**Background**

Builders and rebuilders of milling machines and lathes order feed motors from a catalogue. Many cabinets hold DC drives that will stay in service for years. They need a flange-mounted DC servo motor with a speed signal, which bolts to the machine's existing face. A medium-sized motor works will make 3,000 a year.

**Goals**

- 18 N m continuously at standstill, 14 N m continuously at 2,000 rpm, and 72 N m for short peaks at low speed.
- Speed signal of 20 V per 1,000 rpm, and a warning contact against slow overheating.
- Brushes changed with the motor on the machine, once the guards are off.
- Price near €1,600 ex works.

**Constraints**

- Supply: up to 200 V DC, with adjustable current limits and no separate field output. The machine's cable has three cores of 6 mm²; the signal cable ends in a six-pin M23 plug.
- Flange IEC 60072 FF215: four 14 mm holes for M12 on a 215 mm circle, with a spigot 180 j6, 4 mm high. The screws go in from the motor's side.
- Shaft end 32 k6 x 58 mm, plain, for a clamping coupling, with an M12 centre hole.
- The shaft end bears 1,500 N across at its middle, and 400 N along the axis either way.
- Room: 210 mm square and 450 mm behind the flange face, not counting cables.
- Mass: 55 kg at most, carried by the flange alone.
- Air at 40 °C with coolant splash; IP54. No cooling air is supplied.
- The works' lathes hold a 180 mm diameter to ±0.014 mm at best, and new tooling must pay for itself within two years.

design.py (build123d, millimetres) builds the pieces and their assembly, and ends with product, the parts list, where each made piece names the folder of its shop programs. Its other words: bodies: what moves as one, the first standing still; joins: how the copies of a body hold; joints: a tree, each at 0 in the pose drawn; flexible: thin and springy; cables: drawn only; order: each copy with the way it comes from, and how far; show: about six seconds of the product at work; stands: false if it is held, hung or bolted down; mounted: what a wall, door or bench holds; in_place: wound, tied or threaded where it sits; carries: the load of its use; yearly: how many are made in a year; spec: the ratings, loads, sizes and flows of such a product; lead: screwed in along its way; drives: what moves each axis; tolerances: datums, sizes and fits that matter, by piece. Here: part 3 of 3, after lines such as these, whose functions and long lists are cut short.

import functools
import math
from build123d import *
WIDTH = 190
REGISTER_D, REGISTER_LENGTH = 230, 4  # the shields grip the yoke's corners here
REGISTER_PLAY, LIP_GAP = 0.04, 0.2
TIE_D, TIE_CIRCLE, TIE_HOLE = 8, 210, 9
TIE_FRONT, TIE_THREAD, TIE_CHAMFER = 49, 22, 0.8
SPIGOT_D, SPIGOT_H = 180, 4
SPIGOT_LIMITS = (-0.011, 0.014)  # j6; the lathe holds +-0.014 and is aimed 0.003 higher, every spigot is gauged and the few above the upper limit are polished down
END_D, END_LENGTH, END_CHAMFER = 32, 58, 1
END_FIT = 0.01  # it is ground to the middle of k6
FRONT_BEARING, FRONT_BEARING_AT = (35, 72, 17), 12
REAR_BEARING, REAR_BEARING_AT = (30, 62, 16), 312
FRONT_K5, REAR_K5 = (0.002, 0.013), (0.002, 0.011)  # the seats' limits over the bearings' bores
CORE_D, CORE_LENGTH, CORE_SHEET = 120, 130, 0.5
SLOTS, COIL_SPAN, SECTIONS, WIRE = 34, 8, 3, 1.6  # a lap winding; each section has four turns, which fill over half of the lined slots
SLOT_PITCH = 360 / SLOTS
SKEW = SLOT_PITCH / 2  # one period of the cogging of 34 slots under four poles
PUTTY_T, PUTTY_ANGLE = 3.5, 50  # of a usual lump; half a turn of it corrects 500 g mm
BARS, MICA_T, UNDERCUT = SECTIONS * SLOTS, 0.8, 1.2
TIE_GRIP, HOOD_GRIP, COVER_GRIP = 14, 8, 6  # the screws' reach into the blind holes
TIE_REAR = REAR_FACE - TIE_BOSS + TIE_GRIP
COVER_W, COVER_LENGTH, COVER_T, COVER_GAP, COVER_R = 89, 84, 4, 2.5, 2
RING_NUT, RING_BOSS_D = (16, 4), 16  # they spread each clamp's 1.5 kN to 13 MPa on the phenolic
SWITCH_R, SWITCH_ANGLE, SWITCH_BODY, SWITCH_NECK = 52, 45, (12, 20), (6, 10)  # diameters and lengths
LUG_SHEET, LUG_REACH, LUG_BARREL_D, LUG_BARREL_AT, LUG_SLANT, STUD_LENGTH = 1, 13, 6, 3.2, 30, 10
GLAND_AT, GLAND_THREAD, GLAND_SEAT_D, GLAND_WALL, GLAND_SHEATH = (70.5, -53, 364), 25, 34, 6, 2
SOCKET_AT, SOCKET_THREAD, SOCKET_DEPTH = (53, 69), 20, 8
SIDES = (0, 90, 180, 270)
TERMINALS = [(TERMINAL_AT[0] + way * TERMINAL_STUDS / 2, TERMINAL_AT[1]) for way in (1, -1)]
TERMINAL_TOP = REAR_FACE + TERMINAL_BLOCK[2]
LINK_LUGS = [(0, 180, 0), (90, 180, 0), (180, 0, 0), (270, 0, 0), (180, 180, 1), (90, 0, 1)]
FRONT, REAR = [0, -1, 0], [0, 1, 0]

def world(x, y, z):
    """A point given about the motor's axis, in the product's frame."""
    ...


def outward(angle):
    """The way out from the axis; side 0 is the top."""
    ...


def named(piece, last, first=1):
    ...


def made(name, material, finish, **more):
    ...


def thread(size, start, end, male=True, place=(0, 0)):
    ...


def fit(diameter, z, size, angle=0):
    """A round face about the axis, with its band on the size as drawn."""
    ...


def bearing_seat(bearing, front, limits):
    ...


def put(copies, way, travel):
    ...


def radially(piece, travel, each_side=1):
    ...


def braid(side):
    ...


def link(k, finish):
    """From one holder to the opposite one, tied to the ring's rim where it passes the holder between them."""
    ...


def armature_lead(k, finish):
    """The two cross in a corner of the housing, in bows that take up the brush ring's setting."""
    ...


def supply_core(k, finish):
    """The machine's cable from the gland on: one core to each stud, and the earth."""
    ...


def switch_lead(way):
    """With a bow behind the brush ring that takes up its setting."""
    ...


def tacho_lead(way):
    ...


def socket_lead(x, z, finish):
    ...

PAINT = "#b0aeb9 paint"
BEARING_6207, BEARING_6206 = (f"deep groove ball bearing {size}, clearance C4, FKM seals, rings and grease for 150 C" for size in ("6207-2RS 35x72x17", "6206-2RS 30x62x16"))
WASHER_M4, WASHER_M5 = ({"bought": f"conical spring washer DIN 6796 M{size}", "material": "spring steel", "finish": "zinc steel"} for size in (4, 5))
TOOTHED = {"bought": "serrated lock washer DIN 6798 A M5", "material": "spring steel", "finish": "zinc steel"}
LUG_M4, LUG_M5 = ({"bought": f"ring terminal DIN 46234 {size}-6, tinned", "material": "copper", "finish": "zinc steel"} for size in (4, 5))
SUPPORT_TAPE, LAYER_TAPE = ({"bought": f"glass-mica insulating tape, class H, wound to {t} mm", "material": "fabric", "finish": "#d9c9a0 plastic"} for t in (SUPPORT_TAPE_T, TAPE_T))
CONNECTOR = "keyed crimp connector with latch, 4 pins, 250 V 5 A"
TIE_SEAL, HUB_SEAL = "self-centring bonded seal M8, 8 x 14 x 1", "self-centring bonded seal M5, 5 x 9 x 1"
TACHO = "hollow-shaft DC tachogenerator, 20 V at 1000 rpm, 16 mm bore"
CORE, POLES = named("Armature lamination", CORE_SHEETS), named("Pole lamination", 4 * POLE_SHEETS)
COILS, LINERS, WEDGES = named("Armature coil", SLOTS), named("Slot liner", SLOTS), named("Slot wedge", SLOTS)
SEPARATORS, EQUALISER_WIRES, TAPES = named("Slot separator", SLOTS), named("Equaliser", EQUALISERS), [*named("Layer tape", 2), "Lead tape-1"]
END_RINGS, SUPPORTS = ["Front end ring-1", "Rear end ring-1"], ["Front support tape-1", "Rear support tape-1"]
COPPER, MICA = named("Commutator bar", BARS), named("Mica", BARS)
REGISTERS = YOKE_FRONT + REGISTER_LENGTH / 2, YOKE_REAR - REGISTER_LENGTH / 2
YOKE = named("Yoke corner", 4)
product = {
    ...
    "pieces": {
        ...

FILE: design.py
        **made("Rear housing", "aluminium A356", PAINT),
        **made("Tie bolt", "steel C45", "blackened steel", threads=[thread(TIE_D, TIE_FRONT, TIE_FRONT + TIE_THREAD), thread(TIE_D, TIE_REAR - TIE_THREAD, TIE_REAR)]),
        **made("Brush ring", "bakelite", "#5a3420 plastic"),
        **made("Brush holder", "brass CC754S", "brass"),
        **made("Spring post", "brass C260", "brass"),
        **made("Brush spring", "stainless spring steel 301", "stainless steel", flexible=True),
        **made("Ring nut", "mild steel S235", "zinc steel", threads=[thread(5, 0, RING_NUT[1], male=False)]),
        **made("Cover", "steel DC01", PAINT),
        **made("Cover gasket", "foam", "black rubber"),  # closed-cell NBR sponge
        **made("Clamp washer", "structural steel S355", "zinc steel"),
        **made("Hood", "aluminium A380", PAINT),  # pads and washer seats are masked, for the earth
        **made("Hood gasket", "foam", "black rubber"),  # closed-cell NBR sponge, self-adhesive
        **made("Lid", "galvanised steel DX51D", PAINT),  # masked round its holes, for the earth
        **made("Lid gasket", "foam", "black rubber"),  # closed-cell NBR sponge, self-adhesive
        **made("Rating plate", "aluminium 5052-H32", "aluminium"),
        "Magnet": {"bought": "ferrite block magnet Y30H-1, ground to 138 x 55 x 16", "material": "ferrite", "finish": "#303032 plastic", "grams": 595},
        "Pole rivet": {"bought": "RIVET 5x144", "finish": "stainless steel"},  # stainless rod, cut to length and headed at both ends in the stack
        "Armature coil": {"bought": "enamelled copper winding wire 1.6 mm, class H, 12 turns", "material": "copper", "finish": "copper", "grams": 103},
        "Equaliser": {"bought": "enamelled copper winding wire 1.25 mm in glass sleeving, class H", "material": "copper", "finish": "copper", "grams": 2},
        "Slot liner": {"bought": "aramid slot insulation paper 0.2 mm", "material": "card", "finish": "#e8dfc0 plastic", "grams": 1, "flexible": True},
        "Slot separator": {"bought": "aramid slot insulation paper 0.3 mm", "material": "card", "finish": "#e8dfc0 plastic", "grams": 0.2, "flexible": True},
        "Front support tape": SUPPORT_TAPE,
        "Rear support tape": SUPPORT_TAPE,
        "Layer tape": LAYER_TAPE,
        "Lead tape": LAYER_TAPE,
        "Balance putty": {"bought": "epoxy balancing putty, 3 g/cm3", "material": "resin", "finish": "#3c6ea5 plastic", "grams": 3.5},
        "Slot wedge": {"bought": "glass laminate slot wedge strip 7 x 1.4", "material": "phenolic laminate", "finish": "#b9a05a plastic", "grams": 2},
        "Band": {"bought": "resin-glass banding tape 15 mm", "material": "fabric", "finish": "#b98a3c plastic", "grams": 15},  # cures hard
        "Mica": {"bought": "commutator mica segment 0.8 mm", "material": "mica", "finish": "#8a8070 plastic", "grams": 1.3},
        "Brush": {"bought": "carbon brush 8 x 25 x 25, electrographite, with braid", "material": "graphite", "finish": "#252525 plastic", "grams": 9},
        "Front bearing outer": {"bought": BEARING_6207, "finish": "steel", "grams": 200},
        "Front bearing inner": {"bought": BEARING_6207, "finish": "steel", "grams": 90},
        "Rear bearing outer": {"bought": BEARING_6206, "finish": "steel", "grams": 140},
        "Rear bearing inner": {"bought": BEARING_6206, "finish": "steel", "grams": 60},
        "Shaft seal": {"bought": "radial shaft seal DIN 3760 35x47x7, steel case, FKM lip", "material": "rubber FKM", "finish": "steel", "grams": 9},
        "O-ring": {"bought": "O-ring 205 x 1.5 NBR 70", "material": "rubber NBR", "finish": "black rubber"},  # stretched by 3 %, it clings in its groove
        "Circlip": {"bought": "circlip DIN 471 35x1.5", "material": "spring steel", "finish": "blackened steel", "flexible": True},
        "Wave spring": {"bought": "gap-type wave spring washer for a 62 mm bearing, 5 high free, 150 N", "material": "spring steel", "finish": "blackened steel", "flexible": True},
        "Tacho rotor": {"bought": TACHO, "finish": "copper", "grams": 300},
        "Tacho stator": {"bought": TACHO, "finish": "blackened steel", "grams": 1100},
        "Terminal block": {"bought": "motor terminal block, two M5 studs, 500 V 63 A", "material": "bakelite", "finish": "#d8cfb8 plastic", "grams": 40,
                           "threads": [thread(5, TERMINAL_TOP, TERMINAL_TOP + STUD_LENGTH, place=place) for place in TERMINALS]},
        "Cable lug": LUG_M5,
        "Earth lug": LUG_M5,
        "Link lug": LUG_M4,
        "Cable tie": {"bought": "cable tie 2.5 x 100, PA46 for 150 C", "material": "PA6", "finish": "black plastic", "flexible": True},  # PA6 stands for PA46
        "Braid lug": {"bought": "ring terminal DIN 46234 4-2.5, angled", "material": "copper", "finish": "zinc steel"},
        "Thermal switch": {"bought": "bimetal thermal switch 130 C, normally closed, 250 V 2.5 A, insulated for 4 kV, M6 neck with leads", "finish": "brass", "grams": 10,
                           "threads": [thread(SWITCH_NECK[0], 0, SWITCH_NECK[1])]},
        "Switch nut": {"bought": "ISO4035 M6"},
        "Grommet": {"bought": "push-in rubber grommet, bore 5, for a 12 mm hole in an 8 mm wall", "material": "rubber NBR", "finish": "black rubber"},
        "Signal header": {"bought": CONNECTOR, "material": "PA6", "finish": "white plastic"},
        "Signal plug": {"bought": CONNECTOR, "material": "PA6", "finish": "white plastic"},
        "Signal socket": {"bought": "M23 signal connector socket with O-ring, 6 pins, 160 V 8 A", "finish": "chrome", "grams": 70, "threads": [thread(SOCKET_THREAD, 0, -SOCKET_DEPTH)]},
        "Gland": {"bought": "cable gland M25x1.5 with O-ring, nickel-plated brass", "material": "brass", "finish": "chrome", "threads": [thread(GLAND_THREAD, 0, -GLAND_WALL - 1)]},
        "Dowel": {"bought": "spring pin ISO 8752 4x12", "material": "spring steel", "finish": "blackened steel"},
        "Seal washer": {"bought": TIE_SEAL, "material": "steel", "finish": "blackened steel"},
        "Seal lip": {"bought": TIE_SEAL, "material": "rubber NBR", "finish": "black rubber"},
        # Screws, studs and nuts that have no spring washer go in with thread locker.
        "Tie nut": {"bought": "ISO4032 M8", "finish": "blackened steel"},  # 8 N m
        "Cover screw": {"bought": "slotted countersunk screw DIN 963 M5x10", "material": "steel", "finish": PAINT, "threads": [thread(5, -2.5, -COVER_T - COVER_GRIP)]},
        "Hub washer": {"bought": HUB_SEAL, "material": "steel", "finish": "blackened steel"},
        "Hub lip": {"bought": HUB_SEAL, "material": "rubber NBR", "finish": "black rubber"},
        "Hub screw": {"bought": "ISO4762 M5x30"},
        "Ring washer": WASHER_M5,
        "Ring screw": {"bought": "ISO4762 M5x40"},  # 1.5 N m
        "Wide washer": {"bought": "large washer ISO 7093 M4", "material": "steel", "finish": "zinc steel"},
        "Holder washer": WASHER_M4,
        "Holder screw": {"bought": "ISO4762 M4x16"},  # 1 N m, 13 MPa on the phenolic; they carry no current
        "Link washer": WASHER_M4,
        "Link screw": {"bought": "ISO4762 M4x10", "finish": "zinc steel"},  # 2 N m; lug and braid lie directly on the holder's brass
        "Braid washer": WASHER_M4,
        "Braid screw": {"bought": "ISO4762 M4x8", "finish": "zinc steel"},  # 2 N m
        "Safety washer": {"bought": "ribbed safety washer S 6, 6.4 x 10 x 0.7", "material": "spring steel", "finish": "blackened steel"},
        "Clamp screw": {"bought": "ISO4762 M6x16"},  # 6 N m
        "Tacho screw": {"bought": "ISO4762 M4x40"},
        "Terminal screw": {"bought": "ISO4762 M4x12"},
        "Terminal washer": WASHER_M5,
        "Terminal nut": {"bought": "ISO4032 M5", "finish": "brass"},  # 2 N m
        "Earth washer": WASHER_M5,
        "Earth screw": {"bought": "ISO4762 M5x12", "finish": "zinc steel"},  # 4 N m
        "Header screw": {"bought": "ISO4762 M4x12"},
        "Hood washer": TOOTHED,
        "Hood screw": {"bought": "ISO4762 M5x16", "finish": "zinc steel"},
        "Lid washer": TOOTHED,
        "Lid screw": {"bought": "ISO4762 M5x12", "finish": "zinc steel"},
    },
    "bodies": {
        "stator": ["Front shield-1"],
        "armature": ["Shaft-1", *CORE, *END_RINGS, *SUPPORTS, *LINERS, *COILS, *SEPARATORS, *WEDGES, *TAPES, *EQUALISER_WIRES, *named("Band", 2), *named("Balance putty", 2),
                     *COPPER, *MICA, "Commutator bush-1", "Commutator hub-1",
                     "Front bearing inner-1", "Rear bearing inner-1", "Circlip-1", "Tacho rotor-1", "Clamp washer-1", "Safety washer-1", "Clamp screw-1"],
    },
    "joins": [
        *[[corner, following, "weld"] for corner, following in zip(YOKE, YOKE[1:] + YOKE[:1])],
        *[[dowel, corner, "press"] for dowel, corner in zip(named("Dowel", 4), YOKE[::2] + YOKE[1::2])],
        *[[f"Magnet-{k}", YOKE[k // 2 % 4], "glue"] for k in range(1, 9)],  # heat-curing epoxy
        *[[sheet, f"Magnet-{2 * (k % 4) + 1}", "glue"] for k, sheet in enumerate(POLES)],  # each shoe is bonded to both its magnets; one is listed
        *[[copy, "Shaft-1", "press"] for copy in (*CORE, *END_RINGS, "Commutator bush-1", "Front bearing inner-1", "Rear bearing inner-1")],
        *[["Commutator hub-1", copy, "overmould"] for copy in (*COPPER, *MICA, "Commutator bush-1")],
        *[[liner, copy, "glue"] for liner, coil in zip(LINERS, COILS) for copy in (coil, CORE[0])],
        *[[wedge, liner, "glue"] for wedge, liner in zip(WEDGES, LINERS)],
        *[[separator, coil, "glue"] for separator, coil in zip(SEPARATORS, COILS)],
        *[[tape, ring, "glue"] for tape, ring in zip(SUPPORTS, END_RINGS)],
        *[[copy, COILS[0], "glue"] for copy in (*TAPES, *named("Band", 2), *named("Balance putty", 2))],
        # TIG, in the risers' slots
        *[[wire, COPPER[(2 * SECTIONS * k + step) % BARS], "weld"] for k, wire in enumerate(EQUALISER_WIRES) for step in (0, BARS // 2)],
        *[[coil, COPPER[(SECTIONS * k + step) % BARS], "weld"] for k, coil in enumerate(COILS) for step in range(SECTIONS + 1)],
        ["Shaft seal-1", "Front shield-1", "press"],  # its case is 0.2 larger when free
        *[[f"Spring post-{k}", f"Brush holder-{k}", "press"] for k in range(1, 5)],
        ["Rating plate-1", "Lid-1", "glue"],
        *[[tie, "Brush ring-1", "tie"] for tie in named("Cable tie", 2)],
        ["Hood gasket-1", "Hood-1", "glue"],
        ["Lid gasket-1", "Lid-1", "glue"],
    ],

    "joints": [{"name": "shaft", "type": "hinge", "on": "stator", "moves": "armature", "at": world(0, 0, 0), "axis": REAR}],
    # 816 conductors in a four-pole lap winding with equalisers. Cold: 0.105 ohm, 4.5 mWb a pole, 0.59 N m/A, 124 V at 2000 rpm without load,
    # and, as the teeth saturate, 72 N m at 210 A near standstill. Hot (winding 170 C, magnets 90 C): 0.165 ohm, 0.50 N m/A.
    # Continuous, at 40 C and flanged to the machine: 18 N m at standstill (36 A, 280 W lost), falling to 14 N m at 2000 rpm (28 A, 300 W lost).
    # The brushes short coils over 28 degrees, within the 42 between the pole tips; at 28 A and 2000 rpm a shorted section sees 2.2 V at mid-brush.
    "drives": [{"joint": "shaft", "by": ["Magnet-1", "Armature coil-1"], "rated": 18, "peak": 72, "speed": 12000, "brake": False}],
    # Armature rail: up to 200 V DC, 36 A, from the cabinet's drive, which has the fuses and the stop circuit. Its I2t limit guards the winding
    #   against fast overloads: 210 A for 0.2 s, 72 A for 10 s, and 36 A rms over any two minutes. It lowers the limit with speed, to 36 A at 2000 rpm.
    # The machine's 3 x 6 mm2 cable enters by the gland and is crimped into the two upper lugs and the earth lug. The current runs
    #   stud A1, red lead, bottom holder and by the red link the top one, braids, brushes, commutator, coils, side brushes and holders, blue link and lead, stud A2.
    #   Leads and links are fine-stranded 6 mm2, FEP and glass insulated, for 200 C. All leads, sleeving, tapes, varnish and grease are free of silicone,
    #   whose vapour wears the brushes of a closed motor.
    # Earth: from the earth lug on the housing's bare rear face, and on to hood and lid through their screws and serrated washers.
    # Tachogenerator: its own source, 20 V at 1000 rpm, 10 mA; two leads by header and plug to socket pins 1 and 2, for the drive's speed input.
    # Thermal switch, on the brush ring in the air 6 mm from the commutator, against slow overloads and lost cooling: 24 V DC, 50 mA from the drive's
    #   enable circuit; two leads by header and plug to socket pins 4 and 5.
    "cables": [supply_core(0, "red plastic"), supply_core(1, "blue plastic"), supply_core(2, "green plastic"),
               *[braid(side) for side in SIDES], link(0, "red plastic"), link(1, "blue plastic"), armature_lead(0, "red plastic"), armature_lead(1, "blue plastic"),
               switch_lead(1), switch_lead(-1), tacho_lead(1), tacho_lead(-1),
               socket_lead(1, 1, "red plastic"), socket_lead(-1, 1, "blue plastic"), socket_lead(1, -1, "white plastic"), socket_lead(-1, -1, "white plastic")],
    "order": [
        # The hub is moulded in place between bush and bars
        {"group": "commutator", "steps": [{"put": COPPER}, put(MICA, REAR, 50), put("Commutator bush-1", REAR, 60), put("Commutator hub-1", REAR, 60)]},
        # The shaft stands on its collar in the press. The sheets drop over its thinner rear steps, along a blade in one slot that sets the skew,
        # and a sleeve presses them home on the knurl after every twenty; the rear end ring then shuts the stack in.
        # The press's fixture clocks the commutator to that slot by one riser; the brush ring's setting takes up what is left.
        {"group": "armature", "steps": [
            {"put": ["Shaft-1"]}, put("Front end ring-1", REAR, 310), *[put(sheet, REAR, 290) for sheet in CORE], put("Rear end ring-1", REAR, 160), put("@commutator", REAR, 130),
            {"put": SUPPORTS, "in_place": "wound"}, {"put": LINERS, "in_place": "threaded"}, {"put": EQUALISER_WIRES, "in_place": "wound"},
            *[{"put": [coil], "in_place": "wound"} for coil in COILS], {"put": SEPARATORS, "in_place": "threaded"}, {"put": TAPES, "in_place": "wound"},  # laid in between the layers
            put(WEDGES, FRONT, 170) | {"lead": round(360 / SKEW * CORE_LENGTH), "at": world(0, 0, 0)}, {"put": named("Band", 2), "in_place": "wound"},
            # Impregnated and baked, the armature runs on its bearing seats: the track is turned to 0.02 run-out, the mica undercut, and both ends balanced to G2.5.
            put(named("Balance putty", 2), outward(PUTTY_ANGLE / 2 - SLOT_PITCH - 90), 20),
            put("Bearing cap-1", FRONT, 110), put(["Front bearing inner-1", "Front bearing outer-1"], FRONT, 100), put("Circlip-1", FRONT, 80),
            put(["Rear bearing inner-1", "Rear bearing outer-1"], REAR, 70)]},
        {"group": "poles", "steps": [
            {"put": ["Pole ring-1"]}, *[put(POLES[k:k + 4], REAR, 20) for k in range(0, len(POLES), 4)], put("Pole ring-2", REAR, 20), put(named("Pole rivet", 8), REAR, 160),
            *radially("Magnet", 30, 2)]},
        # A mandrel on the yoke's registers centres the poles while their bond cures; then the field is magnetised.
        {"group": "field", "steps": [
            {"put": YOKE[:1]}, *[put(corner, outward(side - 45), 30) for corner, side in zip(YOKE[1:], SIDES[1:])], put(named("Dowel", 2), FRONT, 20), put(named("Dowel", 4, 3), REAR, 20), put("@poles", REAR, 160)]},
        {"group": "brush gear", "steps": [
            {"put": ["Brush ring-1"]}, put(named("Brush holder", 4), FRONT, 20), put(named("Wide washer", 8), REAR, 15), put(named("Holder washer", 8), REAR, 15),
            put(named("Holder screw", 8), REAR, 25), put(named("Spring post", 4), FRONT, 35), put("Thermal switch-1", FRONT, 25), put("Switch nut-1", REAR, 15),
            *[put(f"Link lug-{k + 1}", outward(side), 15) for k, (side, _, _) in enumerate(LINK_LUGS)], *radially("Link washer", 15), *radially("Link screw", 20),
            {"put": named("Cable tie", 2), "in_place": "tied"}]},
        {"group": "rear end", "steps": [
            {"put": ["Rear housing-1"]}, put("@brush gear", FRONT, 100), put(named("Grommet", 3), REAR, 20), put(named("Ring nut", 3), FRONT, 90),
            put(named("Ring washer", 3), REAR, 20), put(named("Ring screw", 3), REAR, 50), put("Wave spring-1", FRONT, 110), put("O-ring-2", FRONT, 20)]},
        {"put": ["Front shield-1"]}, put("O-ring-1", REAR, 15), put("@armature", REAR, 160),
        *[put([f"Hub washer-{k}", f"Hub lip-{k}"], FRONT, 20) for k in range(1, 5)], put(named("Hub screw", 4), FRONT, 50), put("Shaft seal-1", FRONT, 75),
        # The motor is closed upright, with the shaft between centres; field and rear end come down on a guided carriage that holds them by their registers.
        # Four 0.6 mm polyester strips keep the poles off the core until the rear bearing is home, and are drawn out through the windows.
        # The tie bolts go in last, through the flange's holes.
        put("@field", REAR, 300), put("@rear end", REAR, 160), put(named("Tie bolt", 4), FRONT, TIE_REAR + 10),
        *[{"put": [f"{piece}-{k + 1}" for piece in pieces], "path": [[0, -16, 0], [40 * v for v in outward(side - 45)]]}
          for pieces in (["Seal washer", "Seal lip"], ["Tie nut"]) for k, side in enumerate(SIDES)],
        # Brushes and springs go in, and are changed, through the windows.
        *radially("Brush", 65), *[{"put": [f"Brush spring-{k + 1}"], "path": [[0, -10, 0], [50 * v for v in outward(side)]]} for k, side in enumerate(SIDES)],
        *radially("Braid lug", 45), *radially("Braid washer", 45), *radially("Braid screw", 50),
        put("Tacho rotor-1", REAR, 45), put("Clamp washer-1", REAR, 15), put("Safety washer-1", REAR, 15), put("Clamp screw-1", REAR, 25),
        put("Tacho stator-1", REAR, 55), put(named("Tacho screw", 2), REAR, 50),
        put("Terminal block-1", REAR, 50), put(named("Terminal screw", 2), REAR, 50), put(named("Cable lug", 2), REAR, 40), put(named("Cable lug", 4, 3), REAR, 40),
        put(named("Terminal washer", 2), REAR, 40), put(named("Terminal nut", 2), REAR, 40), put("Earth lug-1", REAR, 50), put("Earth washer-1", REAR, 50), put("Earth screw-1", REAR, 60),
        put(["Signal header-1", "Signal plug-1"], REAR, 50), put("Header screw-1", REAR, 60),
        {"group": "hood", "steps": [{"put": ["Hood-1"]}, put("Signal socket-1", REAR, 40), put("Gland-1", outward(270), 20), put("Hood gasket-1", FRONT, 15)]},
        put("@hood", REAR, 55), put(named("Hood washer", 4), REAR, 60), put(named("Hood screw", 4), REAR, 70),
        {"group": "lid", "steps": [{"put": ["Lid-1"]}, put("Rating plate-1", REAR, 15), put("Lid gasket-1", FRONT, 15)]},
        put("@lid", REAR, 25), put(named("Lid washer", 4), REAR, 20), put(named("Lid screw", 4), REAR, 25),
        *radially("Cover gasket", 15), *radially("Cover", 15), *radially("Cover screw", 20, 2),
    ],
    "show": [{"move": {"shaft": 180}, "seconds": 1}, {"move": {"shaft": 1260}, "seconds": 2, "steady": True},
             {"move": {"shaft": 1350}, "seconds": 1}, {"move": {"shaft": 0}, "seconds": 2}],
    "tolerances": {
        "Shaft": {"features": [fit(END_D + END_FIT, -END_LENGTH / 2, "js6"), bearing_seat(FRONT_BEARING, FRONT_BEARING_AT, FRONT_K5), bearing_seat(REAR_BEARING, REAR_BEARING_AT, REAR_K5)]},
        "Front shield": {"features": [fit(SPIGOT_D, -SPIGOT_H / 2, list(SPIGOT_LIMITS)), fit(FRONT_BEARING[1], FRONT_BEARING_AT + FRONT_BEARING[2] / 2, "H6"), fit(REGISTER_D, REGISTERS[0], "H7", 45)]},
        "Yoke corner": {"features": [fit(REGISTER_D - REGISTER_PLAY, z, "h7", 45) for z in REGISTERS]},
        "Rear housing": {"features": [fit(REAR_BEARING[1], REAR_BEARING_AT + REAR_BEARING[2] / 2, "H6"), fit(REGISTER_D, REGISTERS[1], "H7", 45)]},
    },
    "carries": [{"on": ["Shaft-1"], "newtons": 1500}],
    "stands": False,
    "mounted": ["Front shield-1"],
    "spec": {"grams": 48300, "size": [WIDTH, None, WIDTH], "volts": 200, "ip": 54,
             "mates": [["Front shield-1", "PCD 215"]],
             "loads": [{"joint": "shaft", "newton_metres": 72}, {"on": "Shaft-1", "newtons": 1500, "way": [0, 0, -1], "at": world(0, 0, -END_LENGTH / 2)}]},
}
